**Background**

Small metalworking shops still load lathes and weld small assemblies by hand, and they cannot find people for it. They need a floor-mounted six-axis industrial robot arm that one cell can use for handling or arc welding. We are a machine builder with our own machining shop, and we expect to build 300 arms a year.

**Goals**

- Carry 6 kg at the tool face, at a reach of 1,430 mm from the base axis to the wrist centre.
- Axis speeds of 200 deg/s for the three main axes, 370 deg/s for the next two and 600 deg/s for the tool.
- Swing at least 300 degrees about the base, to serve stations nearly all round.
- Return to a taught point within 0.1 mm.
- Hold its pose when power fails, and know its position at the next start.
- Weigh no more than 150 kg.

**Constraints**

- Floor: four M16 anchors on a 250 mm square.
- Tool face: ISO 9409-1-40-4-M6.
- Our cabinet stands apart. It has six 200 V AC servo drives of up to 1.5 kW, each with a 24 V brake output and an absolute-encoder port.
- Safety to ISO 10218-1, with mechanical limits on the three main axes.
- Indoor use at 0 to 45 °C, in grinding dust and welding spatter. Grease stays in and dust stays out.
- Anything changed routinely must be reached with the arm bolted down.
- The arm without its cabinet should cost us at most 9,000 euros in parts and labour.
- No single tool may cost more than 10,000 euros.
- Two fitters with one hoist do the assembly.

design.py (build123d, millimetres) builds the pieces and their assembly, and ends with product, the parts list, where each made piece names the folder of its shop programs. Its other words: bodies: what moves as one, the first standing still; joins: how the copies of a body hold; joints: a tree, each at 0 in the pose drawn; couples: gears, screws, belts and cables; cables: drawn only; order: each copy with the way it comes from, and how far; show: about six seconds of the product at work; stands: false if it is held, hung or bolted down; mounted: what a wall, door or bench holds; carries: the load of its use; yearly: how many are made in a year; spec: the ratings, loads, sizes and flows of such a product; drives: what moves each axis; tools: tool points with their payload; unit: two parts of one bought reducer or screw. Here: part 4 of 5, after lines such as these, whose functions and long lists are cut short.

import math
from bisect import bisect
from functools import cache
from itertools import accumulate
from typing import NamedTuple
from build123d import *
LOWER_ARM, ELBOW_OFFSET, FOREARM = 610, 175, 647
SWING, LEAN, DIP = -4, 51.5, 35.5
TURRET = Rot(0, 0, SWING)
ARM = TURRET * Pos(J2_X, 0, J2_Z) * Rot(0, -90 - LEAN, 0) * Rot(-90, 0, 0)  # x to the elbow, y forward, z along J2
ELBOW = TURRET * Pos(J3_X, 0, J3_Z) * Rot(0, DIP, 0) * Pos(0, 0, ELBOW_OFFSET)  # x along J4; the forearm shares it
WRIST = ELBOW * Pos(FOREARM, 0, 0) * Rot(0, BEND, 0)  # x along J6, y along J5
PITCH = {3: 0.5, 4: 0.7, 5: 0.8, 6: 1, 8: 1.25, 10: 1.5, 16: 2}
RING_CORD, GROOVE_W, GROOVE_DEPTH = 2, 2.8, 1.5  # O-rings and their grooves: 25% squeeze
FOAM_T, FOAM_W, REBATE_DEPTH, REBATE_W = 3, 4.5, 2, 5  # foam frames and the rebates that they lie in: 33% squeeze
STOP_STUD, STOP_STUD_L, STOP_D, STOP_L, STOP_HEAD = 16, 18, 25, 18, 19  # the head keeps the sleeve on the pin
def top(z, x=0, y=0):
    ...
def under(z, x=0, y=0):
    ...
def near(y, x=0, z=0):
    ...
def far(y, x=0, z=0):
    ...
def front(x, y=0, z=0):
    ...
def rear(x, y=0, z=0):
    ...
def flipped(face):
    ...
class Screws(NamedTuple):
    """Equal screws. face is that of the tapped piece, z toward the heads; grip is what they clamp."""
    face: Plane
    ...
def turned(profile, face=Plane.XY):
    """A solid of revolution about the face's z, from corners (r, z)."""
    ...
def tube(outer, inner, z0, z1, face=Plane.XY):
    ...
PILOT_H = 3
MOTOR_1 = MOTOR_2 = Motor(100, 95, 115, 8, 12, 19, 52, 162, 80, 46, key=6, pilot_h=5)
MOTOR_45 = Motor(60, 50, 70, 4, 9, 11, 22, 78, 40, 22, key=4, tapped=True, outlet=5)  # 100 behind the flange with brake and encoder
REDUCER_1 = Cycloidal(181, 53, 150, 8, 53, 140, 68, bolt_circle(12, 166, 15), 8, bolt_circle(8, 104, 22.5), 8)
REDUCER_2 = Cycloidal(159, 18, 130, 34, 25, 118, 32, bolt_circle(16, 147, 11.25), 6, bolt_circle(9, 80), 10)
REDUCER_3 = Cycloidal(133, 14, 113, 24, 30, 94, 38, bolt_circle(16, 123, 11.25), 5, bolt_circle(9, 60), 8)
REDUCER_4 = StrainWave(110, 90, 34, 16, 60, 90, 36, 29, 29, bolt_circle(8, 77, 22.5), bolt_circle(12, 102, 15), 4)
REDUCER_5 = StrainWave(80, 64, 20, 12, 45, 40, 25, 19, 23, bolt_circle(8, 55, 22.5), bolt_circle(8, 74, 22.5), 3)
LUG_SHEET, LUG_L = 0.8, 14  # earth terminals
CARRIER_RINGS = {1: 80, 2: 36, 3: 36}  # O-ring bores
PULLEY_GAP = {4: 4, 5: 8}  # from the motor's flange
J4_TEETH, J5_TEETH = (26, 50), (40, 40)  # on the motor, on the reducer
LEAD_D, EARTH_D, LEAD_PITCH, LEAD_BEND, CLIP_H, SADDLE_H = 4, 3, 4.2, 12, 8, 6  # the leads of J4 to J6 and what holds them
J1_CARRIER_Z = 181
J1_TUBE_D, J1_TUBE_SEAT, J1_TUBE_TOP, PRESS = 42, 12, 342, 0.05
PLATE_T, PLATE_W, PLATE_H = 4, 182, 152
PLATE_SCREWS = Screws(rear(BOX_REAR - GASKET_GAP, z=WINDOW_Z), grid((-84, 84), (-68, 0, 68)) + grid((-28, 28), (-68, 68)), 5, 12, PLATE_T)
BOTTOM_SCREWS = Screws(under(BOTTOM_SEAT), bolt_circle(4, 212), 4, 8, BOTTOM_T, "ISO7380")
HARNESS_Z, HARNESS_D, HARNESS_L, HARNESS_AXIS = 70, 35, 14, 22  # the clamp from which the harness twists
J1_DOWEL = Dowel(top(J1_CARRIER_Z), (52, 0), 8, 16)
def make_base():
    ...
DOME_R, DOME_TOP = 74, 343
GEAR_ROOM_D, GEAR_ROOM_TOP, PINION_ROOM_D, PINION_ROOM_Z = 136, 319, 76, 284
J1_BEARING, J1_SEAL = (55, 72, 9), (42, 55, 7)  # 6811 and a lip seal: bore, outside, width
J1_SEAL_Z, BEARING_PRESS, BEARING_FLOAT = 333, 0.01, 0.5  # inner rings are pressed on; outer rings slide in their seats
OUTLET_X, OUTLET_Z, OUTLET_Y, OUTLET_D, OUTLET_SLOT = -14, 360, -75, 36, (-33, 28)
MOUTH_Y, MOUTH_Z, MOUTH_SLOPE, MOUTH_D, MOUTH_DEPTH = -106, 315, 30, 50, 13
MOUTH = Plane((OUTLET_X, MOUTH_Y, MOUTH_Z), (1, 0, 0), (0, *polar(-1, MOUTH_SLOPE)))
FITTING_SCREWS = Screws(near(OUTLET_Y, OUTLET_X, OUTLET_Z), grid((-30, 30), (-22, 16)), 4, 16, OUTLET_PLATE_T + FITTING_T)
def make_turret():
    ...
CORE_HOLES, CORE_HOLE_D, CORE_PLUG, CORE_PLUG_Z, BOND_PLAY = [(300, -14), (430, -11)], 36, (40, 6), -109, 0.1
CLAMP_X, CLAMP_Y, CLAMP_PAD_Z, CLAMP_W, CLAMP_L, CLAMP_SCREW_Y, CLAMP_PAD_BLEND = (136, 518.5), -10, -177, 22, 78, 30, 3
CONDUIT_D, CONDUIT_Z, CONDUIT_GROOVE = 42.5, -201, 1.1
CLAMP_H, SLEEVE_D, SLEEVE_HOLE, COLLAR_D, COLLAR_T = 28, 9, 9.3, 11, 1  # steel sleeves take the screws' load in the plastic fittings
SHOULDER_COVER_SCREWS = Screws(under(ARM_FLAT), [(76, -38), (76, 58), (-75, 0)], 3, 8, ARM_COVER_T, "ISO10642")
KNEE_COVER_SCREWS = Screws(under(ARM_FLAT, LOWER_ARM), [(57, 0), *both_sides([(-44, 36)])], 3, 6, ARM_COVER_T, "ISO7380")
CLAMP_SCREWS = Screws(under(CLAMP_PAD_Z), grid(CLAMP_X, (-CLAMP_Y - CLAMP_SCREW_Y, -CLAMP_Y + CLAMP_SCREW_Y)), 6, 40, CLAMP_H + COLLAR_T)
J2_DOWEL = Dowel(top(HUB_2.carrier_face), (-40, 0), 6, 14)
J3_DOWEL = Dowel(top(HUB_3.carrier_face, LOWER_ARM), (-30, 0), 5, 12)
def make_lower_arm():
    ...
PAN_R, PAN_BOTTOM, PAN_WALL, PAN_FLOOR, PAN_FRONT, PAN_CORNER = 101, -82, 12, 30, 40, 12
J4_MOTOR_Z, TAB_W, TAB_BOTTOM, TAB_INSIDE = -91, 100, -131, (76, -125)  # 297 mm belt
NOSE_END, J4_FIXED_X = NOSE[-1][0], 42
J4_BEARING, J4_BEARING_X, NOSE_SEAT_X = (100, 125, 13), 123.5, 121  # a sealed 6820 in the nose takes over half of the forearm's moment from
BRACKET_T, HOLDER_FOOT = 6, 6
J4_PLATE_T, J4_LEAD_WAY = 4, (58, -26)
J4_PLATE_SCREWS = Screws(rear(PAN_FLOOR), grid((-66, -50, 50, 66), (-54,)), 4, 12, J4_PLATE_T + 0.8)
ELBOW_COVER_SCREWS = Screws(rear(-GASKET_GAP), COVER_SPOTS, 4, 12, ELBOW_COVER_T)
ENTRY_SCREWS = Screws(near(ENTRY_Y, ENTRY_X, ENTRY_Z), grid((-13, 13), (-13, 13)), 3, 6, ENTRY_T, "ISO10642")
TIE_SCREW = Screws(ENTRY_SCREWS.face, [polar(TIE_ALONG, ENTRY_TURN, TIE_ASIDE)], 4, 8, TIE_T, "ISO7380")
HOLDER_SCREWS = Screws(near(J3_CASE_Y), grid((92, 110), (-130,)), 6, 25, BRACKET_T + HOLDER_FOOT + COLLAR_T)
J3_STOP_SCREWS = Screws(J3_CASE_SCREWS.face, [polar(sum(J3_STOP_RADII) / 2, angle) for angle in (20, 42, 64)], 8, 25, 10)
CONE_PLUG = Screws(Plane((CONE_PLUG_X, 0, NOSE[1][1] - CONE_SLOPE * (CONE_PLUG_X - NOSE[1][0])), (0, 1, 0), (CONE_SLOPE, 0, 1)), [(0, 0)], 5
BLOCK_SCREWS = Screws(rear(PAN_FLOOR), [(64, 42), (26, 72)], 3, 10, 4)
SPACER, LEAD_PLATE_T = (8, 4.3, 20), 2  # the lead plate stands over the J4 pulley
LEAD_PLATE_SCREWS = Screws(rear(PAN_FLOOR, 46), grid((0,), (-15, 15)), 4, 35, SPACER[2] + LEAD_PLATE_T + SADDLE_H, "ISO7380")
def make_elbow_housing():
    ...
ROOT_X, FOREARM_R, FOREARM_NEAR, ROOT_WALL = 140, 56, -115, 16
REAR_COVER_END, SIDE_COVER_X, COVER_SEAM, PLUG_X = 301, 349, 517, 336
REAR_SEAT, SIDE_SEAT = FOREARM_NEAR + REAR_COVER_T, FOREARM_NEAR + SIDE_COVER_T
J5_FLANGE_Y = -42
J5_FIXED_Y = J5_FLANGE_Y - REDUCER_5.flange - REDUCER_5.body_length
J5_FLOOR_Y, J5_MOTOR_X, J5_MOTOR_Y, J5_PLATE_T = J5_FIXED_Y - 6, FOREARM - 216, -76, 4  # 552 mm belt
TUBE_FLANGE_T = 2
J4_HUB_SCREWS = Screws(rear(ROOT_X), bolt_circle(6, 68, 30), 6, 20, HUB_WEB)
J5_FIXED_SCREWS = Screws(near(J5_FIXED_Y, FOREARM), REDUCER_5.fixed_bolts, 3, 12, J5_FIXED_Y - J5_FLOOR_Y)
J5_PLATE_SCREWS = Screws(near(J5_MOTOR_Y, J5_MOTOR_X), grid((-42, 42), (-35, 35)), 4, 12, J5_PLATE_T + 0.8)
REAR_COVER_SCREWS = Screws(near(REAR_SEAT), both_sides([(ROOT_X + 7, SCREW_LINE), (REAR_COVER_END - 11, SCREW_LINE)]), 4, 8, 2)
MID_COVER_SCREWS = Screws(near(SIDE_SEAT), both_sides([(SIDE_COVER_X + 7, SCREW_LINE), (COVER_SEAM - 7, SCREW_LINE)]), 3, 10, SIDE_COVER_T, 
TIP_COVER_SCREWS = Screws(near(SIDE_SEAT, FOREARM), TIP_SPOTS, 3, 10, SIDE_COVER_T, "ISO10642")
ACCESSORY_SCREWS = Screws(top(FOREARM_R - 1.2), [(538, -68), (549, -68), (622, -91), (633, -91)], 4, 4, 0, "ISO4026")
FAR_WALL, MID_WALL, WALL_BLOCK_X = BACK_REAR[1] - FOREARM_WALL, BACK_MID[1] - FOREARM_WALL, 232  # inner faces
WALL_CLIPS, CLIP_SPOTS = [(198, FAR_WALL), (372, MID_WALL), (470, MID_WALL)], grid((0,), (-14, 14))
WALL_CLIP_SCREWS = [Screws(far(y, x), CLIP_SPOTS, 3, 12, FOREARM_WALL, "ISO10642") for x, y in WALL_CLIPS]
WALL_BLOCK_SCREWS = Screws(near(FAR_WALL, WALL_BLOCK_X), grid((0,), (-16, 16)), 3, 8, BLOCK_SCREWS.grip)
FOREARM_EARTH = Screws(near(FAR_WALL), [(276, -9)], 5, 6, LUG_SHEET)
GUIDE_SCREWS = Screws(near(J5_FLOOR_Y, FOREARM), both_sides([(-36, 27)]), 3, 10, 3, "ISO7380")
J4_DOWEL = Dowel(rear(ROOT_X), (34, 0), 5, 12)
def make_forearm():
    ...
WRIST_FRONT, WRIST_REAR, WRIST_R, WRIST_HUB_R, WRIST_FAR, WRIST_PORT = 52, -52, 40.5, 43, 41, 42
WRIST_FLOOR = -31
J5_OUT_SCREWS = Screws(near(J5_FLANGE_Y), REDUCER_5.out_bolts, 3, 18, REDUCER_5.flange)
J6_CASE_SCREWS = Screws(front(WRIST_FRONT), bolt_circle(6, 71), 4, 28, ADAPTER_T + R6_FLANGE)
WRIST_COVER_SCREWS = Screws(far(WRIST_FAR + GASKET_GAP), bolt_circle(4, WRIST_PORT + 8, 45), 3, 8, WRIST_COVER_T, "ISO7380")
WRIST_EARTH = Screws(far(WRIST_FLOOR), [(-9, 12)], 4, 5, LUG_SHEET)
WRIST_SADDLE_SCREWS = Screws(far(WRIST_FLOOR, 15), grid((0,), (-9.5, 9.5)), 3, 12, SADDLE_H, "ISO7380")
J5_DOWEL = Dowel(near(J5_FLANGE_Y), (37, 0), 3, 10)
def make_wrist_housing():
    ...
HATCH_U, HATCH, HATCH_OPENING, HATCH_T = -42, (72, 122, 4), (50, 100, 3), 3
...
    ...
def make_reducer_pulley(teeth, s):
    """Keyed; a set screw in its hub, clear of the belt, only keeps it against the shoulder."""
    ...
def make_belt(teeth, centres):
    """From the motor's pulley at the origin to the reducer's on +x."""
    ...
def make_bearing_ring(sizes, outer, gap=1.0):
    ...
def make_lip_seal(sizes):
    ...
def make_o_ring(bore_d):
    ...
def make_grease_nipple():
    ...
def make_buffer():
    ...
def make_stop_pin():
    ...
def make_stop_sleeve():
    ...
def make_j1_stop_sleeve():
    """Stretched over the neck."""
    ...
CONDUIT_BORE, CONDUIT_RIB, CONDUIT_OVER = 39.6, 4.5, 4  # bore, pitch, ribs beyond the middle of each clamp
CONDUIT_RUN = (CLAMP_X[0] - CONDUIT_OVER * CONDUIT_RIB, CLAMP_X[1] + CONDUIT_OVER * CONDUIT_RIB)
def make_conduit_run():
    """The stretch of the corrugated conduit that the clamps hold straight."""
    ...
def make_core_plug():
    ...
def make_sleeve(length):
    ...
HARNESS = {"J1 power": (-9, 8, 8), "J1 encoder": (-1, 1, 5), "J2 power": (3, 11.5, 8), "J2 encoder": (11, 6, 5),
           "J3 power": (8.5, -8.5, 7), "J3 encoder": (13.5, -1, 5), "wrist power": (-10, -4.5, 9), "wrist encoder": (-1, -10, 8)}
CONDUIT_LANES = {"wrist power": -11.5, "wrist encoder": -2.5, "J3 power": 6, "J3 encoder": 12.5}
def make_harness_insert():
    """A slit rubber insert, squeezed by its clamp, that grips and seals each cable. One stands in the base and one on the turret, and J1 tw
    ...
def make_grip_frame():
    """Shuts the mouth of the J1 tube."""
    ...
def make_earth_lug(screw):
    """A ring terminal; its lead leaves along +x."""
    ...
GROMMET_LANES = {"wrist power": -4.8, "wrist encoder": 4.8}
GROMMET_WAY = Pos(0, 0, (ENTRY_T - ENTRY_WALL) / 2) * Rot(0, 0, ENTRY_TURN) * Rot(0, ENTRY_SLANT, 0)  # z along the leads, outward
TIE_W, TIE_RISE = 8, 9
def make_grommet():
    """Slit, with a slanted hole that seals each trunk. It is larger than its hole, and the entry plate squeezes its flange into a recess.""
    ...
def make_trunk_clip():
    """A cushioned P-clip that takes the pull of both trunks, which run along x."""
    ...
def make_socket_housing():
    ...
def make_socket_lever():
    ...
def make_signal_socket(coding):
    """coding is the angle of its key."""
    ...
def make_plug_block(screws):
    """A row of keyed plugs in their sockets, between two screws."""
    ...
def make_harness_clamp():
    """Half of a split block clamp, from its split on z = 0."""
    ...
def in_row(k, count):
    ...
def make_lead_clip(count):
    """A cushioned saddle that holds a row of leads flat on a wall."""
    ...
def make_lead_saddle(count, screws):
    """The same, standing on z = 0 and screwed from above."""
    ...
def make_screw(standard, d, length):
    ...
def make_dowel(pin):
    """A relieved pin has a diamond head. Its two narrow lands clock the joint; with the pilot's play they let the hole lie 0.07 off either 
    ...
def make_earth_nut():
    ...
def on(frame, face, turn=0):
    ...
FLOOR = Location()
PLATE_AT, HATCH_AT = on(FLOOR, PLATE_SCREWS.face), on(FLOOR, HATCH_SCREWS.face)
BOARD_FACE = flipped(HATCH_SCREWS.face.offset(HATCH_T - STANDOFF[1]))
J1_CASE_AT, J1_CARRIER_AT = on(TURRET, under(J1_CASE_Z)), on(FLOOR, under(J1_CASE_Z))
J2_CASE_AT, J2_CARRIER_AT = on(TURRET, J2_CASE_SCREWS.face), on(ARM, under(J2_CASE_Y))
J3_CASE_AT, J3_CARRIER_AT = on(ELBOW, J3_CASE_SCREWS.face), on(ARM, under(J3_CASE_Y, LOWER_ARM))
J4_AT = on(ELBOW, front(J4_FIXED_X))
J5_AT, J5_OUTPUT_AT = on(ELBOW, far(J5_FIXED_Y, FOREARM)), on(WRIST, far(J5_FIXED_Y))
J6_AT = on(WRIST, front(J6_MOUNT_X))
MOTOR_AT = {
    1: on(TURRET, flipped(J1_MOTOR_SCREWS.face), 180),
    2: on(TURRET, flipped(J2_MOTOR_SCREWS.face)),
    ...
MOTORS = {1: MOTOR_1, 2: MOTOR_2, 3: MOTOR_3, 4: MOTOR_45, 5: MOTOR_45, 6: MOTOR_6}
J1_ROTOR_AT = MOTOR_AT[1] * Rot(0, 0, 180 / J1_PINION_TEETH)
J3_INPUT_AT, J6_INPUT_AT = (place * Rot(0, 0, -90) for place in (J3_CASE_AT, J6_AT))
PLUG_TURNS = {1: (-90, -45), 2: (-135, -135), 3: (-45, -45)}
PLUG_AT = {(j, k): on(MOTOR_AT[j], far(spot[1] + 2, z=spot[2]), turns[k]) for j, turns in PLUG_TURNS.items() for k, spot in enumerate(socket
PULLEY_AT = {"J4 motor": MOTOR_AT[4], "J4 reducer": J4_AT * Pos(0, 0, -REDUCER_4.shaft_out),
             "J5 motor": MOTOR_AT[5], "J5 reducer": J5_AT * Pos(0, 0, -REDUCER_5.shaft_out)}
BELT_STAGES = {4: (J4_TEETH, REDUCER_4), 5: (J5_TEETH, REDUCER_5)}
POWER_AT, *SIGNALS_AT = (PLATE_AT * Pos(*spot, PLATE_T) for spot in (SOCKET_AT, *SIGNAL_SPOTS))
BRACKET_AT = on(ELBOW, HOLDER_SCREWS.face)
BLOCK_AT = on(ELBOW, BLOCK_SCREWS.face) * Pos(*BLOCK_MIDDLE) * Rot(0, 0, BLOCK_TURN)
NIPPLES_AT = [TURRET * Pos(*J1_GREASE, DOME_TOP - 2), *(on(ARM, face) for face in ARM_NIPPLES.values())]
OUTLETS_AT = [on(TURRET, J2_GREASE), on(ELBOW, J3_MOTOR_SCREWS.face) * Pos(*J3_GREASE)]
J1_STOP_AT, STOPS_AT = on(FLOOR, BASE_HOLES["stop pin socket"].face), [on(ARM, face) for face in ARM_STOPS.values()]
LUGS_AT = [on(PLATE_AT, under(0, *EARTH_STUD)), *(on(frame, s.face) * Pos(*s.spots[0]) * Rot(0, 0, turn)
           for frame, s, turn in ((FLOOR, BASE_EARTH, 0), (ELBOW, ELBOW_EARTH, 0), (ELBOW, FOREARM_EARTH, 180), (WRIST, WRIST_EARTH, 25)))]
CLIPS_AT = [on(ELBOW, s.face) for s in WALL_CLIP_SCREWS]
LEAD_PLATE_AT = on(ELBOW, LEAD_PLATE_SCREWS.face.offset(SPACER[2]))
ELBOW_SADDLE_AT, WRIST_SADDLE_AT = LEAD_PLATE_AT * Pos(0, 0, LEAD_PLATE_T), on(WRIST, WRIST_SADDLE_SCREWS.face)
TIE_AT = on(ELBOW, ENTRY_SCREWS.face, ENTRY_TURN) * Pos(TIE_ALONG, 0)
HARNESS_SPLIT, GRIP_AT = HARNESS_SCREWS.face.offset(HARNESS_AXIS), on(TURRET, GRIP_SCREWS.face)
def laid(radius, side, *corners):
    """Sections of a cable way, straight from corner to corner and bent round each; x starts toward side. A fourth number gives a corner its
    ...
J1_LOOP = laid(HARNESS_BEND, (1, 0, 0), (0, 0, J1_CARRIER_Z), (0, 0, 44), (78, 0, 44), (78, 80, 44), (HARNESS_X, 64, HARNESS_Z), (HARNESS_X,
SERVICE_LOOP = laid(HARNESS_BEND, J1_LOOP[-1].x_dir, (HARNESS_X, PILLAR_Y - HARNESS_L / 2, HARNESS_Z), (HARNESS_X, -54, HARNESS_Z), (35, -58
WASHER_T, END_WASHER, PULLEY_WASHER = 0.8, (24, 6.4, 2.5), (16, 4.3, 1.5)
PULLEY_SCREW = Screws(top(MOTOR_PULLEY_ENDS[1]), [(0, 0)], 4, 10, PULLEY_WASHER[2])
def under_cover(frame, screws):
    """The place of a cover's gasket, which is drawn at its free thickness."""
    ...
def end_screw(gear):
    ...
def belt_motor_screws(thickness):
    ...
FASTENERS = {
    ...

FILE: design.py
    "J3 stop screw": ("elbow", ELBOW, J3_STOP_SCREWS),
    "Lead plate screw": ("elbow", ELBOW, LEAD_PLATE_SCREWS),
    "Trunk tie screw": ("elbow", ELBOW, TIE_SCREW),
    "Cone plug": ("elbow", ELBOW, CONE_PLUG),
    "J4 pulley screw": ("J4 rotor", PULLEY_AT["J4 motor"], PULLEY_SCREW),
    "J5 pulley screw": ("J5 rotor", PULLEY_AT["J5 motor"], PULLEY_SCREW),
    "J4 output screw": ("forearm", ELBOW, J4_OUT_SCREWS),
    "J4 hub screw": ("forearm", ELBOW, J4_HUB_SCREWS),
    "J5 housing screw": ("forearm", ELBOW, J5_FIXED_SCREWS),
    "J5 motor screw": ("forearm", MOTOR_AT[5], belt_motor_screws(J5_PLATE_T)),
    "J5 plate screw": ("forearm", ELBOW, J5_PLATE_SCREWS),
    "Rear cover screw": ("forearm", ELBOW, REAR_COVER_SCREWS),
    "Middle cover screw": ("forearm", ELBOW, MID_COVER_SCREWS),
    "Tip cover screw": ("forearm", ELBOW, TIP_COVER_SCREWS),
    "Tip plug": ("forearm", ELBOW, TIP_PLUGS),
    "Wall clip screw": ("forearm", ELBOW, WALL_CLIP_SCREWS[0]),
    "Motor clip screw": ("forearm", ELBOW, WALL_CLIP_SCREWS[1]._replace(face=far(MID_WALL), spots=[(x, z) for x, _ in WALL_CLIPS[1:] for _, z in CLIP_SPOTS])),
    "Lead guide screw": ("forearm", ELBOW, GUIDE_SCREWS),
    "Wrist block screw": ("forearm", ELBOW, WALL_BLOCK_SCREWS),
    "Forearm earth screw": ("forearm", ELBOW, FOREARM_EARTH),
    "Service plug": ("forearm", ELBOW, Screws(near(FOREARM_NEAR), [(PLUG_X, 0)], 8, 16, 0, "ISO10642")),
    "Blanking screw": ("forearm", ELBOW, ACCESSORY_SCREWS),
    "J5 output screw": ("wrist", WRIST, J5_OUT_SCREWS),
    "J6 housing screw": ("wrist", WRIST, J6_CASE_SCREWS),
    "J6 motor screw": ("wrist", WRIST, J6_MOTOR_SCREWS),
    "J6 input screw": ("J6 rotor", J6_AT, end_screw(INPUT_6)),
    "J6 grease screw": ("wrist", on(WRIST, front(WRIST_FRONT)), J6_GREASE_PLUG),
    "Wrist earth screw": ("wrist", WRIST, WRIST_EARTH),
    "Wrist saddle screw": ("wrist", WRIST, WRIST_SADDLE_SCREWS),
    "Wrist cover screw": ("wrist", WRIST, WRIST_COVER_SCREWS),
    "Flange screw": ("flange", WRIST, FLANGE_SCREWS),
}
DOWELS = {"J1 dowel": (FLOOR, J1_DOWEL), "J2 dowel": (ARM, J2_DOWEL), "J3 dowel": (ARM, J3_DOWEL), "J4 dowel": (ELBOW, J4_DOWEL), "J5 dowel": (WRIST, J5_DOWEL), "J6 dowel": (WRIST, J6_DOWEL)}


def fastened(name):
    _, frame, s = FASTENERS[name]
    return [on(frame, s.face) * Pos(*spot, s.grip) * make_screw(s.standard, s.d, s.length) for spot in s.spots]


def pinned(name):
    frame, pin = DOWELS[name]
    outward = math.degrees(math.atan2(pin.spot[1], pin.spot[0]))
    return on(frame, pin.face) * Pos(*pin.spot, -pin.length / 2) * Rot(0, 0, outward) * make_dowel(pin)


def slip_hole(name, place):
    frame, pin = DOWELS[name]
    return pin.slip_hole(frame.inverse() * place)


def main_bearings(place, c):
    back, ahead = cycloidal_levels(c)
    bearing = make_main_bearing(c)
    return [place * Pos(0, 0, z) * bearing for z in (back, ahead - RACE_W)]


def case_ring(place, c):
    root, z = spigot_ring(c)
    return place * Pos(0, 0, z) * make_o_ring(root)


def motor_ring(j):
    return MOTOR_AT[j] * Pos(0, 0, GROOVE_DEPTH - RING_CORD / 2) * make_o_ring(MOTORS[j].pilot)


def carrier_ring(j):
    frame, pin = DOWELS[f"J{j} dowel"]
    return on(frame, pin.face) * Pos(0, 0, RING_CORD / 2 - GROOVE_DEPTH) * make_o_ring(CARRIER_RINGS[j])


def set_screw_at(j):
    return on(PULLEY_AT[f"J{j} reducer"], set_screw_thread(BELT_STAGES[j][1]).face.offset(SET_SCREW[1] - SHAFT_FLAT - PULLEY_HUB_WALL))


if __name__ == "__main__":
    stator, rotor, brake, encoder = ({j: make(m) for j, m in MOTORS.items()} for make in map(cache, (make_motor_stator, make_motor_rotor, make_motor_brake, make_motor_encoder)))
    plug, encoder_plug, saddle, cap, lever, nipple = make_motor_plug(0), make_motor_plug(1), make_clamp_saddle(), make_clamp_cap(), make_socket_lever(), make_grease_nipple()
    washer, standoff, core_plug, stop_pin, stop_sleeve = tube(9, 4.3, 0, WASHER_T), tube(STANDOFF[0], 3, 0, STANDOFF[1]), make_core_plug(), make_stop_pin(), make_stop_sleeve()
    holder_sleeve, clamp_sleeve, clip, harness_clamp, lug = make_sleeve(HOLDER_FOOT), make_sleeve(CLAMP_H), make_lead_clip(3), make_harness_clamp(), make_earth_lug(5)
    insert, pulley_washer, spacer = make_harness_insert(), tube(*PULLEY_WASHER[:2], 0, PULLEY_WASHER[2]), tube(*SPACER[:2], 0, SPACER[2])
    assembly = Compound(children=[
        FLOOR * make_base(),  # Base-1
        on(FLOOR, BOTTOM_SCREWS.face) * make_bottom_cover(),  # Bottom cover-1
        PLATE_AT * make_connector_plate(),  # Connector plate-1
        POWER_AT * make_socket_housing(),  # Power socket-1
        *[POWER_AT * Rot(0, 0, turn) * lever for turn in (0, 180)],  # Socket lever
        under_cover(FLOOR, PLATE_SCREWS) * make_plate_gasket(),  # Plate gasket-1
        SIGNALS_AT[0] * make_signal_socket(90),  # Encoder socket-1
        SIGNALS_AT[1] * make_signal_socket(110),  # Wrist socket-1
        HATCH_AT * make_battery_hatch(),  # Battery hatch-1
        under_cover(FLOOR, HATCH_SCREWS) * make_hatch_gasket(),  # Hatch gasket-1
        *[on(HATCH_AT, under(HATCH_T, *spot)) * standoff for spot in BOARD_HOLES],  # Standoff
        on(PLATE_AT, under(PLATE_T, *EARTH_STUD)) * turned([(0, 0), (2.5, 0), (2.5, 15.4), (1.9, 16), (0, 16)]),  # Earth stud-1
        on(PLATE_AT, under(-LUG_SHEET, *EARTH_STUD)) * make_earth_nut(),  # Earth nut-1
        *[place * lug for place in LUGS_AT[:4]],  # Earth lug
        J1_STOP_AT * make_j1_stop_pin(),  # J1 stop pin-1
        J1_STOP_AT * make_j1_stop_sleeve(),  # J1 stop sleeve-1
        *[place * stop_pin for place in STOPS_AT],  # Stop pin
        *[place * stop_sleeve for place in STOPS_AT],  # Stop sleeve
        *[place * insert for place in (GRIP_AT, on(FLOOR, flipped(SERVICE_LOOP[0])))],  # Cable grip
        *[on(FLOOR, face) * harness_clamp for face in (flipped(HARNESS_SPLIT), HARNESS_SPLIT)],  # Harness clamp
        BOARD_FACE.location * make_battery_board(),  # Battery board-1
        Pos(0, 0, J1_CARRIER_Z - J1_TUBE_SEAT) * make_j1_cable_tube(),  # J1 cable tube-1
        pinned("J1 dowel"),  # J1 dowel-1
        carrier_ring(1),  # J1 carrier ring-1
        J1_CARRIER_AT * make_cycloidal_carrier(REDUCER_1, J1_WAY, slip_hole("J1 dowel", J1_CARRIER_AT), J1_GREASE_WAYS),  # J1 reducer carrier-1
        J1_CASE_AT * make_cycloidal_case(REDUCER_1),  # J1 reducer case-1
        *main_bearings(J1_CASE_AT, REDUCER_1),  # J1 main bearing
        J1_CASE_AT * make_j1_reducer_input(),  # J1 reducer input-1
        case_ring(J1_CASE_AT, REDUCER_1),  # J1 case ring-1
        on(TURRET, top(GEAR_Z)) * make_j1_centre_gear(),  # J1 centre gear-1
        on(TURRET, top(GEAR_ROOM_TOP)) * make_bearing_ring(J1_BEARING, False),  # Gear bearing inner ring-1
        on(TURRET, top(GEAR_ROOM_TOP)) * make_bearing_ring(J1_BEARING, True),  # Gear bearing outer ring-1
        on(TURRET, under(J1_SEAL_Z + J1_SEAL[2])) * make_lip_seal(J1_SEAL),  # J1 lip seal-1
        TURRET * make_turret(),  # Turret-1
        MOTOR_AT[1] * stator[1],  # J1 stator-1
        J1_ROTOR_AT * rotor[1],  # J1 rotor-1
        MOTOR_AT[1] * brake[1],  # J1 brake-1
        MOTOR_AT[1] * encoder[1],  # J1 encoder-1
        motor_ring(1),  # J1 motor ring-1
        J1_ROTOR_AT * Pos(0, 0, MOTOR_1.pilot_h) * make_j1_pinion(),  # J1 pinion-1
        J1_ROTOR_AT * Pos(0, 0, MOTOR_1.pilot_h + PINION_L) * tube(*END_WASHER[:2], 0, END_WASHER[2]),  # Pinion washer-1
        J2_CASE_AT * make_cycloidal_case(REDUCER_2),  # J2 reducer case-1
        J2_CARRIER_AT * make_cycloidal_carrier(REDUCER_2, input_way(REDUCER_2, INPUT_2), slip_hole("J2 dowel", J2_CARRIER_AT)),  # J2 reducer carrier-1
        *main_bearings(J2_CASE_AT, REDUCER_2),  # J2 main bearing
        J2_CASE_AT * make_input_gear(INPUT_2),  # J2 reducer input-1
        case_ring(J2_CASE_AT, REDUCER_2),  # J2 case ring-1
        MOTOR_AT[2] * stator[2],  # J2 stator-1
        MOTOR_AT[2] * rotor[2],  # J2 rotor-1
        MOTOR_AT[2] * brake[2],  # J2 brake-1
        MOTOR_AT[2] * encoder[2],  # J2 encoder-1
        motor_ring(2),  # J2 motor ring-1
        GRIP_AT * make_grip_frame(),  # Grip frame-1
        on(TURRET, FITTING_SCREWS.face) * make_outlet_plate(),  # Outlet plate-1
        on(TURRET, FITTING_FACE) * make_conduit_fitting(),  # Conduit fitting-1
        ARM * make_lower_arm(),  # Lower arm-1
        pinned("J2 dowel"),  # J2 dowel-1
        carrier_ring(2),  # J2 carrier ring-1
        pinned("J3 dowel"),  # J3 dowel-1
        carrier_ring(3),  # J3 carrier ring-1
        on(ARM, SHOULDER_COVER_SCREWS.face) * make_shoulder_cover(),  # Shoulder cover-1
        on(ARM, KNEE_COVER_SCREWS.face) * make_arm_end_cover(),  # Arm end cover-1
        on(ARM, front(CONDUIT_RUN[0], CLAMP_Y, CONDUIT_Z)) * make_conduit_run(),  # Conduit-1
        *[on(ARM, under(CLAMP_PAD_Z, x, CLAMP_Y)) * saddle for x in CLAMP_X],  # Clamp saddle
        *[on(ARM, under(CONDUIT_Z, x, CLAMP_Y)) * cap for x in CLAMP_X],  # Clamp cap
        *[on(ARM, CLAMP_SCREWS.face) * Pos(*spot) * clamp_sleeve for spot in CLAMP_SCREWS.spots],  # Clamp sleeve
        *[on(ARM, top(CORE_PLUG_Z, *spot)) * core_plug for spot in CORE_HOLES],  # Core plug
        ELBOW * make_elbow_housing(),  # Elbow housing-1
        J3_CASE_AT * make_cycloidal_case(REDUCER_3),  # J3 reducer case-1
        J3_CARRIER_AT * make_cycloidal_carrier(REDUCER_3, input_way(REDUCER_3, INPUT_3), slip_hole("J3 dowel", J3_CARRIER_AT)),  # J3 reducer carrier-1
        *main_bearings(J3_CASE_AT, REDUCER_3),  # J3 main bearing
        J3_INPUT_AT * make_input_gear(INPUT_3),  # J3 reducer input-1
        case_ring(J3_CASE_AT, REDUCER_3),  # J3 case ring-1
        MOTOR_AT[3] * stator[3],  # J3 stator-1
        MOTOR_AT[3] * rotor[3],  # J3 rotor-1
        MOTOR_AT[3] * brake[3],  # J3 brake-1
        MOTOR_AT[3] * encoder[3],  # J3 encoder-1
        motor_ring(3),  # J3 motor ring-1
        *[PLUG_AT[j, 0] * plug for j in PLUG_TURNS],  # Motor plug
        *[PLUG_AT[j, 1] * encoder_plug for j in PLUG_TURNS],  # Encoder plug
        *[place * nipple for place in NIPPLES_AT],  # Grease nipple
        *[place * make_screw("ISO7380", 6, 6) for place in OUTLETS_AT],  # Grease outlet screw
        J3_CASE_AT * make_j3_stop(),  # J3 stop-1
        BRACKET_AT * make_holder_bracket(),  # Holder bracket-1
        BRACKET_AT * Pos(0, 0, BRACKET_T) * make_conduit_holder(),  # Conduit holder-1
        *[BRACKET_AT * Pos(*spot, BRACKET_T) * holder_sleeve for spot in HOLDER_SCREWS.spots],  # Holder sleeve
        BRACKET_AT * Pos(*BUFFER_AT, BRACKET_T) * make_buffer(),  # J3 buffer-1
        on(ELBOW, ENTRY_SCREWS.face) * make_entry_plate(),  # Entry plate-1
        on(ELBOW, ENTRY_SCREWS.face) * make_grommet(),  # Grommet-1
        TIE_AT * make_trunk_clip(),  # Trunk clip-1
        BLOCK_AT * make_plug_block(BLOCK_SCREWS),  # Plug block-1
        *[on(ELBOW, LEAD_PLATE_SCREWS.face) * Pos(*spot) * spacer for spot in LEAD_PLATE_SCREWS.spots],  # Spacer
        LEAD_PLATE_AT * make_lead_plate(),  # Lead plate-1
        ELBOW_SADDLE_AT * make_lead_saddle(5, LEAD_PLATE_SCREWS),  # Elbow saddle-1
        on(ELBOW, ELBOW_COVER_SCREWS.face) * make_elbow_cover(),  # Elbow cover-1
        under_cover(ELBOW, ELBOW_COVER_SCREWS) * make_elbow_gasket(),  # Elbow gasket-1
        J4_AT * make_wave_housing(REDUCER_4),  # J4 reducer housing-1
        J4_AT * make_crossed_rollers(REDUCER_4),  # J4 crossed rollers-1
        J4_AT * make_wave_output(REDUCER_4),  # J4 reducer output-1
        J4_AT * make_wave_generator(REDUCER_4),  # J4 wave generator-1
        MOTOR_AT[4] * stator[4],  # J4 stator-1
        MOTOR_AT[4] * rotor[4],  # J4 rotor-1
        MOTOR_AT[4] * brake[4],  # J4 brake-1
        MOTOR_AT[4] * encoder[4],  # J4 encoder-1
        on(ELBOW, J4_PLATE_SCREWS.face) * make_j4_motor_plate(),  # J4 motor plate-1
        PULLEY_AT["J4 motor"] * make_motor_pulley(J4_TEETH[0], PULLEY_GAP[4]),  # J4 motor pulley-1
        PULLEY_AT["J4 reducer"] * make_reducer_pulley(J4_TEETH[1], REDUCER_4),  # J4 reducer pulley-1
        on(ELBOW, front(J4_FIXED_X - REDUCER_4.shaft_out, z=J4_MOTOR_Z), 90) * make_belt(J4_TEETH, -J4_MOTOR_Z),  # J4 belt-1
        on(ELBOW, front(J4_BEARING_X)) * make_bearing_ring(J4_BEARING, False, 0.2),  # J4 bearing inner ring-1
        on(ELBOW, front(J4_BEARING_X)) * make_bearing_ring(J4_BEARING, True, 0.2),  # J4 bearing outer ring-1
        on(ELBOW, front(J4_SPACER_X)) * make_j4_bearing_spacer(),  # J4 bearing spacer-1
        ELBOW * HUB_PLACE * make_j4_output_hub(),  # J4 output hub-1
        on(ELBOW, rear(ROOT_X + PILOT_H + TUBE_FLANGE_T)) * make_j4_cable_tube(),  # J4 cable tube-1
        pinned("J4 dowel"),  # J4 dowel-1
        ELBOW * make_forearm(),  # Forearm-1
        on(ELBOW, REAR_COVER_SCREWS.face) * make_rear_cover(),  # Rear cover-1
        on(ELBOW, MID_COVER_SCREWS.face) * make_middle_cover(),  # Middle cover-1
        on(ELBOW, TIP_COVER_SCREWS.face) * make_tip_cover(),  # Tip cover-1
        on(ELBOW, near(REAR_SEAT + REBATE_DEPTH)) * make_rear_gasket(),  # Rear gasket-1
        on(ELBOW, near(SIDE_SEAT + REBATE_DEPTH)) * make_side_gasket(),  # Side gasket-1
        *[place * clip for place in CLIPS_AT[1:]],  # Lead clip
        CLIPS_AT[0] * make_lead_clip(5),  # Wide clip-1
        on(ELBOW, GUIDE_SCREWS.face) * make_lead_guide(),  # Lead guide-1
        on(ELBOW, WALL_BLOCK_SCREWS.face, 90) * make_plug_block(WALL_BLOCK_SCREWS),  # Wrist plug block-1
        J5_AT * make_wave_housing(REDUCER_5),  # J5 reducer housing-1
        J5_AT * make_crossed_rollers(REDUCER_5),  # J5 crossed rollers-1
        J5_OUTPUT_AT * make_wave_output(REDUCER_5, slip_hole("J5 dowel", J5_OUTPUT_AT)),  # J5 reducer output-1
        J5_AT * make_wave_generator(REDUCER_5),  # J5 wave generator-1
        MOTOR_AT[5] * stator[5],  # J5 stator-1
        MOTOR_AT[5] * rotor[5],  # J5 rotor-1
        MOTOR_AT[5] * brake[5],  # J5 brake-1
        MOTOR_AT[5] * encoder[5],  # J5 encoder-1
        on(ELBOW, J5_PLATE_SCREWS.face) * make_j5_motor_plate(),  # J5 motor plate-1
        PULLEY_AT["J5 motor"] * make_motor_pulley(J5_TEETH[0], PULLEY_GAP[5]),  # J5 motor pulley-1
        PULLEY_AT["J5 reducer"] * make_reducer_pulley(J5_TEETH[1], REDUCER_5),  # J5 reducer pulley-1
        on(ELBOW, far(J5_FIXED_Y - REDUCER_5.shaft_out, J5_MOTOR_X)) * make_belt(J5_TEETH, FOREARM - J5_MOTOR_X),  # J5 belt-1
        *[set_screw_at(j) * make_screw("ISO4026", *SET_SCREW) for j in BELT_STAGES],  # Set screw
        *[on(PULLEY_AT[f"J{j} motor"], PULLEY_SCREW.face) * pulley_washer for j in BELT_STAGES],  # Pulley washer
        *[on(ELBOW, s.face) * Pos(*spot, s.grip - WASHER_T) * washer for s in (J4_PLATE_SCREWS, J5_PLATE_SCREWS) for spot in s.spots],  # Plate washer
        WRIST * make_wrist_housing(),  # Wrist housing-1
        on(WRIST, near(J5_FLANGE_Y + PILOT_H + TUBE_FLANGE_T)) * make_j5_cable_tube(),  # J5 cable tube-1
        pinned("J5 dowel"),  # J5 dowel-1
        on(WRIST, WRIST_COVER_SCREWS.face) * make_wrist_cover(),  # Wrist cover-1
        under_cover(WRIST, WRIST_COVER_SCREWS) * make_wrist_gasket(),  # Wrist gasket-1
        LUGS_AT[4] * make_earth_lug(4),  # Wrist earth lug-1
        WRIST_SADDLE_AT * make_lead_saddle(3, WRIST_SADDLE_SCREWS),  # Wrist saddle-1
        motor_ring(6),  # J6 motor ring-1
        J6_AT * Pos(0, 0, GROOVE_DEPTH - RING_CORD / 2) * make_o_ring(J6_CASE_RING),  # J6 case ring-1
        J6_AT * tube(FLANGE_SPIGOT + 0.2, 0, *J6_END_CAP),  # J6 end cap-1
        on(WRIST, front(WRIST_FRONT)) * make_j6_motor_adapter(),  # J6 motor adapter-1
        MOTOR_AT[6] * stator[6],  # J6 stator-1
        MOTOR_AT[6] * rotor[6],  # J6 rotor-1
        MOTOR_AT[6] * brake[6],  # J6 brake-1
        MOTOR_AT[6] * encoder[6],  # J6 encoder-1
        J6_AT * make_j6_reducer_housing(),  # J6 reducer housing-1
        J6_AT * turned(diamond(*R6_RACE)),  # J6 crossed rollers-1
        J6_AT * make_j6_reducer_output(),  # J6 reducer output-1

        J6_INPUT_AT * make_j6_wave_generator(),  # J6 wave generator-1
        pinned("J6 dowel"),  # J6 dowel-1
        on(WRIST, front(FLANGE_X)) * make_tool_flange(),  # Tool flange-1
        *fastened("J1 carrier screw"),  # J1 carrier screw
        *fastened("Connector plate screw"),  # Connector plate screw
        *fastened("Socket screw"),  # Socket screw
        *fastened("Encoder socket screw"),  # Encoder socket screw
        *fastened("Board screw"),  # Board screw
        *fastened("Bottom cover screw"),  # Bottom cover screw
        *fastened("Harness clamp screw"),  # Harness clamp screw
        *fastened("Base earth screw"),  # Base earth screw
        *fastened("Centre gear screw"),  # Centre gear screw
        *fastened("J1 case screw"),  # J1 case screw
        *fastened("J1 motor screw"),  # J1 motor screw
        *fastened("J1 pinion screw"),  # J1 pinion screw
        *fastened("J2 case screw"),  # J2 case screw
        *fastened("J2 motor screw"),  # J2 motor screw
        *fastened("J2 input screw"),  # J2 input screw
        *fastened("Fitting screw"),  # Fitting screw
        *fastened("J2 carrier screw"),  # J2 carrier screw
        *fastened("J3 carrier screw"),  # J3 carrier screw
        *fastened("Shoulder cover screw"),  # Shoulder cover screw
        *fastened("Arm end cover screw"),  # Arm end cover screw
        *fastened("Clamp screw"),  # Clamp screw
        *fastened("J3 case screw"),  # J3 case screw
        *fastened("J3 motor screw"),  # J3 motor screw
        *fastened("J3 input screw"),  # J3 input screw
        *fastened("J4 housing screw"),  # J4 housing screw
        *fastened("J4 motor screw"),  # J4 motor screw
        *fastened("J4 plate screw"),  # J4 plate screw
        *fastened("Plug block screw"),  # Plug block screw
        *fastened("Elbow earth screw"),  # Elbow earth screw
        *fastened("Elbow cover screw"),  # Elbow cover screw
        *fastened("Entry plate screw"),  # Entry plate screw
        *fastened("Holder screw"),  # Holder screw
        *fastened("J4 output screw"),  # J4 output screw
        *fastened("J4 hub screw"),  # J4 hub screw
        *fastened("J5 housing screw"),  # J5 housing screw
        *fastened("J5 motor screw"),  # J5 motor screw
        *fastened("J5 plate screw"),  # J5 plate screw
        *fastened("Rear cover screw"),  # Rear cover screw
        *fastened("Middle cover screw"),  # Middle cover screw
        *fastened("Tip cover screw"),  # Tip cover screw
        *fastened("Tip plug"),  # Tip plug
        *fastened("Wall clip screw"),  # Wall clip screw
        *fastened("Wrist block screw"),  # Wrist block screw
        *fastened("Forearm earth screw"),  # Forearm earth screw
        *fastened("Service plug"),  # Service plug
        *fastened("Blanking screw"),  # Blanking screw
        *fastened("J5 output screw"),  # J5 output screw
        *fastened("J6 housing screw"),  # J6 housing screw
        *fastened("J6 motor screw"),  # J6 motor screw
        *fastened("J6 input screw"),  # J6 input screw
        *fastened("Wrist cover screw"),  # Wrist cover screw
        *fastened("Flange screw"),  # Flange screw
        *fastened("Hatch screw"),  # Hatch screw
        *fastened("J1 stop screw"),  # J1 stop screw
        *fastened("Grease drain screw"),  # Grease drain screw
        *fastened("Grip frame screw"),  # Grip frame screw
        *fastened("J3 stop screw"),  # J3 stop screw
        *fastened("Lead plate screw"),  # Lead plate screw
        *fastened("Trunk tie screw"),  # Trunk tie screw
        *fastened("Cone plug"),  # Cone plug
        *fastened("J4 pulley screw"),  # J4 pulley screw
        *fastened("J5 pulley screw"),  # J5 pulley screw
        *fastened("Motor clip screw"),  # Motor clip screw
        *fastened("Lead guide screw"),  # Lead guide screw
        *fastened("Wrist saddle screw"),  # Wrist saddle screw
        *fastened("J6 grease screw"),  # J6 grease screw
        *fastened("Wrist earth screw"),  # Wrist earth screw
    ])


# ---------------------------------------------------------------- the product
ORANGE, BLACK = "#e9961a paint", "#221c26 paint"
POWER_SOCKET = "keyed heavy-duty panel connector, size 10B, 42 crimp contacts and earth, with two levers, 250 V 10 A"
STOP_PIN = f"stop pin M{STOP_STUD}, class 10.9, with urethane sleeve {STOP_D} x {STOP_L}"


def point(place, *xyz):
    return [round(v, 3) for v in (place * Pos(*xyz)).position]


def heading(place, *xyz):
    return [round(v, 6) for v in ((place * Pos(*xyz)).position - place.position).normalized()]


def shift(place, *xyz):
    return [round(v, 3) for v in (place * Pos(*xyz)).position - place.position]


def copies(name, count=None):
    return [f"{name}-{k + 1}" for k in range(count or (len(FASTENERS[name][2].spots) if name in FASTENERS else 1))]


def made(folder, material, finish):
    return {"folder": folder, "material": material, "finish": finish}


def listed(*patterns):
    """The tapped holes of a bought piece."""
    return [{"male": False, "d": h.thread, "pitch": PITCH[h.thread], "from": point(h.face.location, *spot, 0), "to": point(h.face.location, *spot, -h.thread_depth)}
            for h in patterns if h.thread for spot in h.spots]


def stud(d, length):
    return [{"male": True, "d": d, "pitch": PITCH[d], "from": [0, 0, 0], "to": [0, 0, -length]}]


def bought(name, material, finish, grams, threads=()):
    return {"bought": name, "material": material, "finish": finish, "grams": grams, **({"threads": threads} if threads else {})}


def motor_pieces(j, rating, grams):
    m, name = MOTORS[j], f"AC servo motor 200 V {rating}, {MOTORS[j].frame} frame, with shaft seal, 24 V brake, 17-bit absolute encoder and keyed connectors (J{j})"
    sockets = [[socket_thread(m, k)] * (m.frame > 60) for k in (0, 1)]
    return {f"J{j} stator": bought(name, "steel", "#1c1a20 paint", round(0.6 * grams), sockets[0] + listed(motor_flange_holes(m))),
            f"J{j} rotor": bought(name, "steel", "steel", round(0.22 * grams), listed(shaft_end_thread(m))),
            f"J{j} brake": bought(name, "steel", "zinc steel", round(0.13 * grams)),
            f"J{j} encoder": bought(name, "aluminium", "#1c1a20 paint", round(0.05 * grams), sockets[1])}


def cycloidal_pieces(j, name, c, grams, finish, input_threads=()):
    return {f"J{j} reducer case": bought(name, "steel", finish, round(0.4 * grams)),
            f"J{j} reducer carrier": bought(name, "steel", "blackened steel", round(0.51 * grams), listed(carrier_threads(c))),
            f"J{j} main bearing": bought(name, "steel", "steel", round(0.025 * grams)),
            f"J{j} reducer input": bought(name, "steel", "steel", round(0.04 * grams), input_threads),
            f"J{j} case ring": {"bought": f"ORING {spigot_ring(c)[0]:g}x{RING_CORD}", "material": "rubber NBR"}}


def wave_pieces(j, name, grams, housing_threads=(), output_threads=()):
    return {f"J{j} reducer housing": bought(name, "steel", "blackened steel", round(0.45 * grams), housing_threads),
            f"J{j} crossed rollers": bought(name, "steel", "steel", round(0.02 * grams)),
            f"J{j} reducer output": bought(name, "steel", "steel", round(0.35 * grams), output_threads),
            f"J{j} wave generator": bought(name, "steel", "steel", round(0.18 * grams))}


def motor(j):
    return [f"J{j} {part}-1" for part in ("stator", "rotor", "brake", "encoder")]


def cycloidal(j):
    return [f"J{j} reducer {part}-1" for part in ("case", "carrier", "input")] + copies(f"J{j} main bearing", 2)


def strain_wave(j):
    return [f"J{j} {part}-1" for part in ("reducer housing", "crossed rollers", "reducer output", "wave generator")]


def body(name, *others):
    """Pieces by name (the first copy) or by copy, and the screws of that body."""
    return [n if n[-1].isdigit() else f"{n}-1" for n in others] + [c for screw, (owner, *_) in FASTENERS.items() if owner == name for c in copies(screw)]


def motor_case(j):
    return f"J{j} stator", f"J{j} brake", f"J{j} encoder"


def hinge(name, on_body, moves, place, axis=(0, 0, 1), **more):
    return {"name": name, "type": "hinge", "on": on_body, "moves": moves, "at": point(place, 0, 0, 0), "axis": heading(place, *axis), **more}


def put(names, place=None, way=(0, 0, 1), travel=60, **more):
    names = [n if n[-1].isdigit() or n[0] == "@" else f"{n}-1" for n in ([names] if isinstance(names, str) else names)]
    return {"put": names, **({"from": heading(place, *way), "travel": travel} if place else {}), **more}


def drive_in(name, travel=None):
    _, frame, s = FASTENERS[name]
    return put(copies(name), on(frame, s.face), travel=travel or s.length + 30)


def press_in(name):
    frame, pin = DOWELS[name]
    return put(name, on(frame, pin.face), travel=30)


def group(name, *steps):
    return {"group": name, "steps": list(steps)}


def motor_pulley_steps(j):
    place = PULLEY_AT[f"J{j} motor"]
    return put(f"J{j} motor pulley", place, travel=30), put(f"Pulley washer-{j - 3}", place, travel=10), drive_in(f"J{j} pulley screw")


def reducer_pulley_steps(j):
    return put(f"J{j} reducer pulley", PULLEY_AT[f"J{j} reducer"], BACK, 35), put(f"Set screw-{j - 3}", set_screw_at(j), travel=20)


def stop_step(j):
    return put([f"Stop pin-{j - 1}", f"Stop sleeve-{j - 1}"], STOPS_AT[j - 2], travel=70)


BACK = (0, 0, -1)
J3_POSE = -(LEAN + DIP)
J1_RATIO, J2_RATIO, J3_RATIO, J4_RATIO, J5_RATIO, J6_RATIO = 36.57, 126, 108, 50, 80, 50  # of the reducers


# ---- cable ways: points are (body, frame, x, y, z) and may end in a direction
def cable(d, points, finish="black rubber"):
    spots = [Vector(point(frame, *p[:3])) for _, frame, *p in points]
    ways = [heading(frame, *p[3:]) if p[3:] else list(((spots[k + 1] - spots[k]).normalized() + (spots[k] - spots[k - 1]).normalized()).normalized()) for k, (_, frame, *p) in enumerate(points)]
    return {"d": d, "finish": finish, "through": [[name, list(spot), way] for (name, *_), spot, way in zip(points, spots, ways)]}


def via(name, frame, *points):
    return [(name, frame, *p) for p in points]


MOUTH_AT, GROMMET_AT = on(TURRET, MOUTH), on(ELBOW, ENTRY_SCREWS.face) * GROMMET_WAY
HOLDER_RING_AT = on(BRACKET_AT * Pos(0, 0, BRACKET_T), holder_ring_plane())
CONDUIT_WAY = [
    *via("turret", MOUTH_AT, (0, 0, 1 - MOUTH_DEPTH, 0, 0, 1), (0, 0, 12, 0, 0, 1)),
    *via("turret", TURRET, (-13, -152, 291), (-5, -186, 273), (22, -222, 249), (72, -239, 237), (120, -229, 257), (140, -212, 306)),
    *via("lower arm", ARM, (-12, -45, CONDUIT_Z), (45, -19, CONDUIT_Z), (CONDUIT_RUN[0], CLAMP_Y, CONDUIT_Z, 1, 0, 0), (CONDUIT_RUN[1], CLAMP_Y, CONDUIT_Z, 1, 0, 0), (565, -15, CONDUIT_Z), (611, 6, CONDUIT_Z - 11)),
    *via("elbow", ELBOW, (-4, -225, -117), (39, -210, -78), (78, -160, -74)),  # bowed outward, clear of the arm when J3 is thrown back
    *via("elbow", HOLDER_RING_AT, (0, 0, -12, 0, 0, 1), (0, 0, 4, 0, 0, 1)),
]
CONDUIT = cable(CONDUIT_BORE - 0.2, CONDUIT_WAY, "black plastic")


# Where each cable fans out from the service loop to its pins
FAN_OUT = {"J1 power": (-112, -47, 107), "J1 encoder": (-117, -18, 108), "J2 power": (-106, -42, 93), "J2 encoder": (-85, -33, 98),
           "J3 power": (-90, -58, 107), "J3 encoder": (-111, -29, 118), "wrist power": (-101, -57, 120), "wrist encoder": (-108, -36, 101)}
TRUNK_LOOPS = {"wrist power": [(112, -96, -81, -8, 20, 1), (86, -79, -76, -24, -1, 6), (65, -91, -69, -10, -15, 5)],
               "wrist encoder": [(105, -97, -74, -7, 20, 10), (86, -84, -62, -18, 0, 7), (66, -94, -56, -12, -14, 2)]}
# The power and the encoder lead of J4, behind and ahead of the pan's floor
J4_LEADS = [([(20, -5, 48), (19, 61, 8), (14, 60, -18)], [(70, 47, -49), (89, 36, -68)]), ([(17, 5, 40), (16, 53, 17), (17, 57, -17)], [(68, 49, -36), (106, 30, -62)])]
J6_LOOPS = [[(33, -21, 16), (12, 0, 27), (-4, 19, 21)], [(32, -21, -15), (9, -4, -27), (-22, 17, -18)], [(33, -29, -4), (35, -25, -15), (22, -21, -21)]]  # from the wrist's saddle to the plugs and the lug
# The leads cross J4 and J5 in rows, which gather into bundles for the tubes. Each joint's loop lies loose in the forearm
ROW_X, ROW_Y, DUCT_Y = LEAD_PLATE_X - LEAD_D / 2, LEAD_PLATE_SCREWS.face.origin.Y, SIDE_SEAT + 2.5
BLOCK_OUTLET = point(ELBOW.inverse() * BLOCK_AT, -5, -8, PAN_FLOOR - ROW_X)
BLOCK_BEND = point(ELBOW.inverse() * BLOCK_AT, -5, -23, PAN_FLOOR - ROW_X)
ELBOW_LOOP = laid(21, (1, 0, 0), BLOCK_OUTLET, BLOCK_BEND, (ROW_X, ROW_Y + 25, BLOCK_BEND[2]), (ROW_X, ROW_Y + 25, 0), (ROW_X, ROW_Y - 4, 0))
J4_MOUTH = laid(LEAD_BEND, (0, 0, 1), (ROW_X, 14, 0), (ROW_X, -1, 0), (J4_FIXED_X, -1, 0))
J4_LOOP = laid(30, (0, 0, 1), (ROOT_X, -1, 0), (166, -1, 0), (372, -72, 0), (372, 2, 0), (220, 2, 0))
J4_LOOP_END = laid(16, (0, 0, 1), (196, 2, 0), (176, 2, 0), (176, FAR_WALL - LEAD_D / 2, 0), (WALL_CLIPS[0][0] + 4, FAR_WALL - LEAD_D / 2, 0))
J5_LOOP = laid(18, (0, 0, 1), (350, MID_WALL - LEAD_D / 2, 0), (531, MID_WALL - LEAD_D / 2, 0), (531, -22, 0), (470, -22, 0), (470, -60, 0), (FOREARM + DUCT_X, -60, 0),
               (FOREARM + DUCT_X, DUCT_Y, 0), (FOREARM - 42, DUCT_Y, 0))
J5_MOUTH = laid(LEAD_BEND, (0, 0, 1), (FOREARM - 16, DUCT_Y, 0), (FOREARM + 2, DUCT_Y, 0), (FOREARM + 2, J5_FLOOR_Y - 10, 0))
EARTH_LOOP = laid(11, (0, 1, 0), point(POWER_AT, 0, 23, -14), point(POWER_AT, 0, 23, -32), (-112, -56, 146), (30, -62, 146), (30, -34, 146), (-50, -24, 146),
                  point(LUGS_AT[1], 40, 0, -34), point(LUGS_AT[1], 40, 0, 2), point(LUGS_AT[1], LUG_L, 0, 2))


def lane(name, frame, sections, across, aside=0):
    return [(name, on(frame, section), across, aside, 0, 0, 0, 1) for section in sections]


def in_conduit(across):
    """A lane through the conduit that keeps its place in the row."""
    points, side = [], Vector(heading(TURRET, 1, 0, 0))
    for name, spot, way in CONDUIT["through"][1:]:
        side = (side - Vector(way) * side.dot(Vector(way))).normalized()
        points.append((name, FLOOR, *(Vector(spot) + side * across), *way))
    return points


def from_socket(socket, x, y, name):
    """From a pin group of a socket, round the service loop, through the harness clamp, round the J1 loop, up the tube and through the grip on the turret."""
    u, v, _ = HARNESS[name]
    return (via("base", socket, (x, y, -14 if socket is POWER_AT else -12, 0, 0, -1)) + via("base", FLOOR, FAN_OUT[name])
            + lane("base", FLOOR, map(flipped, reversed(J1_LOOP + SERVICE_LOOP)), u, v) + via("turret", GRIP_AT, (u, v, 0, 0, 0, 1), (u, v, HARNESS_L, 0, 0, 1)))


def to_outlet(name):
    """In an arch from the grip, down through the cheek's slot and the hood, and along the conduit."""
    (u, v, d), across = HARNESS[name], CONDUIT_LANES[name]
    arch, x = max(3 * d, 26 + v), OUTLET_X + across
    return (via("turret", TURRET, (u + (x - u) / 2, v - arch, DOME_TOP + HARNESS_L + arch, (x - u) / 2, -arch, 0), (x, OUTLET_Y - 2, OUTLET_Z - 17, 0, -1, -1.2))
            + in_conduit(across))


def battery_lead(k):
    """Hangs in a loop behind the hatch, which can be drawn out by 200 with its board."""
    plug, pin = point(BOARD_FACE.location, (1 - 2 * k) * BOARD_PLUG[0], *BOARD_PLUG[1:]), point(SIGNALS_AT[k], -7, -2, -12)
    loop = [plug[1:], (plug[1], 112), (70, 112), (70, 40), (pin[1], 40), pin[1:]]
    return lane("base", FLOOR, laid(10, (0, 1, 0), plug, *((-139 - 4 * k, y, z) for y, z in loop), pin), 0)


def into_plug(name, j, k):
    return via(name, PLUG_AT[j, k], (PLUG_L + 12, 0, PLUG_RISE, -1, 0, 0), (PLUG_L - 4, 0, PLUG_RISE, -1, 0, 0))


def wrist_trunk(name, bend, end):
    """From the conduit's end, round behind its holder, through the clip and the grommet and up to the plug block."""
    across = GROMMET_LANES[name]
    return (via("elbow", ELBOW, *TRUNK_LOOPS[name]) + via("elbow", TIE_AT, *((x, across, TIE_RISE, -1, 0, 0) for x in (TIE_W / 2, -1))) + via("elbow", GROMMET_AT, *((0, across, z, 0, 0, -1) for z in (4, -6)))
            + via("elbow", ELBOW, bend) + via("elbow", BLOCK_AT, (*end, -1, 2, 0)))


def wall_block(side, y, z):
    return via("forearm", ELBOW, (WALL_BLOCK_X + 8 * side, FAR_WALL - y, z, 1, 0, 0))


def through_j4(k):
    """From the elbow's plug block through the saddle on the lead plate and the J4 tube, round the J4 loop and through the wall clip to the forearm's block."""
    row = in_row(k, 5)
    bundle = row / 2, 3.6 * (k % 2)
    return (lane("elbow", ELBOW, ELBOW_LOOP, 0, row) + lane("elbow", ELBOW, J4_MOUTH, *bundle) + lane("forearm", ELBOW, J4_LOOP, *bundle) + lane("forearm", ELBOW, J4_LOOP_END, row)
            + wall_block(-1, 8, row))


def into_lug(name, k):
    return via(name, LUGS_AT[k], (LUG_L, 0, 2, -1, 0, 0))


def into_lead_outlet(name, j, k, way):
    x, y, z = socket_spots(MOTORS[j])[k]
    return via(name, MOTOR_AT[j], (x - FLAT_PLUG[0] / 2 * way[0], y + FLAT_PLUG[2] - 1.5 * (not way[1]), z, *way))


def to_j4(k):
    y, z = J4_LEAD_WAY
    z += 6 * k - 3
    behind, ahead = J4_LEADS[k]
    return (via("elbow", BLOCK_AT, (-16 + 5 * k, -8, 12, 0, -1, 0)) + via("elbow", ELBOW, *behind, (PAN_FLOOR - 2, y, z, 1, 0, 0), (J4_FIXED_X + 4, y, z, 1, 0, 0), *ahead)
            + into_lead_outlet("elbow", 4, k, (-1, 0, 0)))


def to_j5(k):
    """Under the J4 loop to the motor."""
    x, y, _ = point(ELBOW.inverse() * MOTOR_AT[5], *socket_spots(MOTOR_45)[k])
    return wall_block(1, 22 - 5 * k, -8) + via("forearm", ELBOW, (300, y + 6, -19), (x - 16, y, -20, 1, 0, 0)) + into_lead_outlet("forearm", 5, k, (1, 0, 0))


def to_j6(k):
    """Power, encoder or earth lead, from the forearm's plug block through two clips, round the J5 loop, through the lead guide and the J5 tube to the saddle in the wrist."""
    row = (LEAD_PITCH, -LEAD_PITCH, 0)[k]
    across, aside = row / 2, 0 if row else EARTH_D
    return (wall_block(1, 8, row) + lane("forearm", ELBOW, J5_LOOP, row) + lane("forearm", ELBOW, J5_MOUTH, across, -aside) + via("wrist", WRIST, (-1 - aside, WRIST_FLOOR - 11, across, 0, 1, 0))
            + via("wrist", WRIST_SADDLE_AT, *((x, -0.9 * row, LEAD_D / 2, 1, 0, 0) for x in (-3, 4))) + via("wrist", WRIST, *J6_LOOPS[k]))


# The controller, its six drives and the stop circuit stand in a cabinet of their own; the stop button cuts the drive power and the brake supply in two channels.
# Each drive trips on overload, and each motor's frame is earthed by a core of its own power cable, from the stud on the connector plate.
# Power socket: three phases at 200 V for each motor from its own drive, on contacts of 10 A: three to a phase for J1 and J2 (peak 28 A), two for J3 (12 A), one for J4, J5 (5 A) and J6 (3 A).
# That takes 33 contacts; six more bring 24 V for each brake from that drive's brake output (0.3 to 0.9 A), three are their returns, and earth has the frame's own contact.
# Encoder sockets, coded apart, one for J1 to J3 and one for the wrist: 5 V at 0.1 A and a serial pair for each encoder from its drive; the battery board adds 3.6 V, which keeps the turn counts.
# J1, J2 and J3 each have a power-and-brake cable (1.5, 1.5 and 0.75 mm2) and an encoder cable. Two trunks reach the plug block in the elbow, from which J4, J5 and J6 each have
# two leads (0.3 mm2); those of J5 and J6 part again at the plug block in the forearm. Connector plate, base, elbow housing, forearm and wrist housing each have an earth lead
# on a screw of their own, and a bonding lead of 1.5 mm2 crosses J4 and J5.
# All that cross a joint are robot cables rated for a twist of 360 deg/m each way, laid untwisted at mid-range. Between their anchors they have 555 mm and more at J1 (305 deg/m at most),
# 680 mm at J4 and 465 mm at J5 (290 deg/m). No anchor is on a cover, and no plug or lug takes a joint's twist.
cables = [
    CONDUIT,
    cable(8, from_socket(POWER_AT, -6, -14, "J1 power") + via("turret", TURRET, (-28, 16, 386), (-60, 44, 394), (-68, 100, 385), (-44, 156, 386)) + into_plug("turret", 1, 0)),
    cable(5, from_socket(SIGNALS_AT[0], -4, -3, "J1 encoder") + via("turret", TURRET, (-24, 8, 396), (-58, 34, 407), (-66, 100, 404), (-58, 150, 425)) + into_plug("turret", 1, 1)),
    cable(8, from_socket(POWER_AT, 6, -14, "J2 power") + via("turret", TURRET, (26, 12, 402), (78, 32, 442)) + into_plug("turret", 2, 0)),
    cable(5, from_socket(SIGNALS_AT[0], 4, -3, "J2 encoder") + via("turret", TURRET, (32, 8, 392), (68, 38, 424), (82, 70, 452)) + into_plug("turret", 2, 1)),
    cable(7, from_socket(POWER_AT, -6, 12, "J3 power") + to_outlet("J3 power") + via("elbow", ELBOW, (107, -94, -88), (118, -85, -96), (133, -76, -120), (130, -58, -190), (130, -44, -268), (106, -34, -303), (78, -36, -288)) + into_plug("elbow", 3, 0)),
    cable(5, from_socket(SIGNALS_AT[0], 0, 4, "J3 encoder") + to_outlet("J3 encoder") + via("elbow", ELBOW, (100, -92, -86), (110, -83, -92), (131, -68, -112), (126, -44, -180), (116, -18, -250), (82, -6, -262)) + into_plug("elbow", 3, 1)),
    cable(9, from_socket(POWER_AT, 6, 12, "wrist power") + to_outlet("wrist power") + wrist_trunk("wrist power", (8, -54, -12), (13, -8, 11))),
    cable(8, from_socket(SIGNALS_AT[1], 0, 2, "wrist encoder") + to_outlet("wrist encoder") + wrist_trunk("wrist encoder", (5, -61, -8), (11, -8, 21))),
    *(cable(LEAD_D, to_j4(k)) for k in (0, 1)),
    *(cable(LEAD_D, through_j4(k)) for k in range(4)),
    cable(EARTH_D, through_j4(4), "green rubber"),
    *(cable(LEAD_D, to_j5(k)) for k in (0, 1)),
    *(cable(LEAD_D, to_j6(k) + into_lead_outlet("wrist", 6, k, (1 - 2 * k, 0, 0))) for k in (0, 1)),
    cable(EARTH_D, to_j6(2) + into_lug("wrist", 4), "green rubber"),
    *(cable(3, battery_lead(k), "red rubber") for k in (0, 1)),
    cable(3.5, lane("base", POWER_AT, laid(11, (1, 0, 0), (0, -23, -14), (0, -23, -30), (0, -52, -30), (-16, -52, -6), (-22, -52, -6)), 0) + into_lug("base", 0), "green rubber"),
    cable(3.5, lane("base", FLOOR, EARTH_LOOP, 0), "green rubber"),
    cable(3, via("elbow", BLOCK_AT, (-19, 0, 14, -1, 0, 0)) + into_lug("elbow", 2), "green rubber"),
    cable(3, wall_block(1, 7, FOREARM_EARTH.spots[0][1]) + into_lug("forearm", 3), "green rubber"),
]

product = {
    "name": "Six-axis industrial robot arm, 6 kg",
    "yearly": 300,
    "pieces": {
        "Base": made("base", "cast iron", BLACK),
        "Turret": made("turret", "ductile iron", ORANGE),
        "Lower arm": made("lower_arm", "ductile iron", ORANGE),
        # The three A356 castings come from the foundry solution-treated and aged to T6, which is no step of their own here
        "Elbow housing": made("elbow_housing", "aluminium A356", ORANGE),
        "Forearm": made("forearm", "aluminium A356", ORANGE),
        "Wrist housing": made("wrist_housing", "aluminium A356", ORANGE),
        "Bottom cover": made("bottom_cover", "steel DC01", BLACK),
        "Connector plate": made("connector_plate", "mild steel S235", BLACK),
        "Battery hatch": made("battery_hatch", "steel DC01", BLACK),
        "Outlet plate": made("outlet_plate", "steel DC01", BLACK),
        "Entry plate": made("entry_plate", "steel DC01", BLACK),
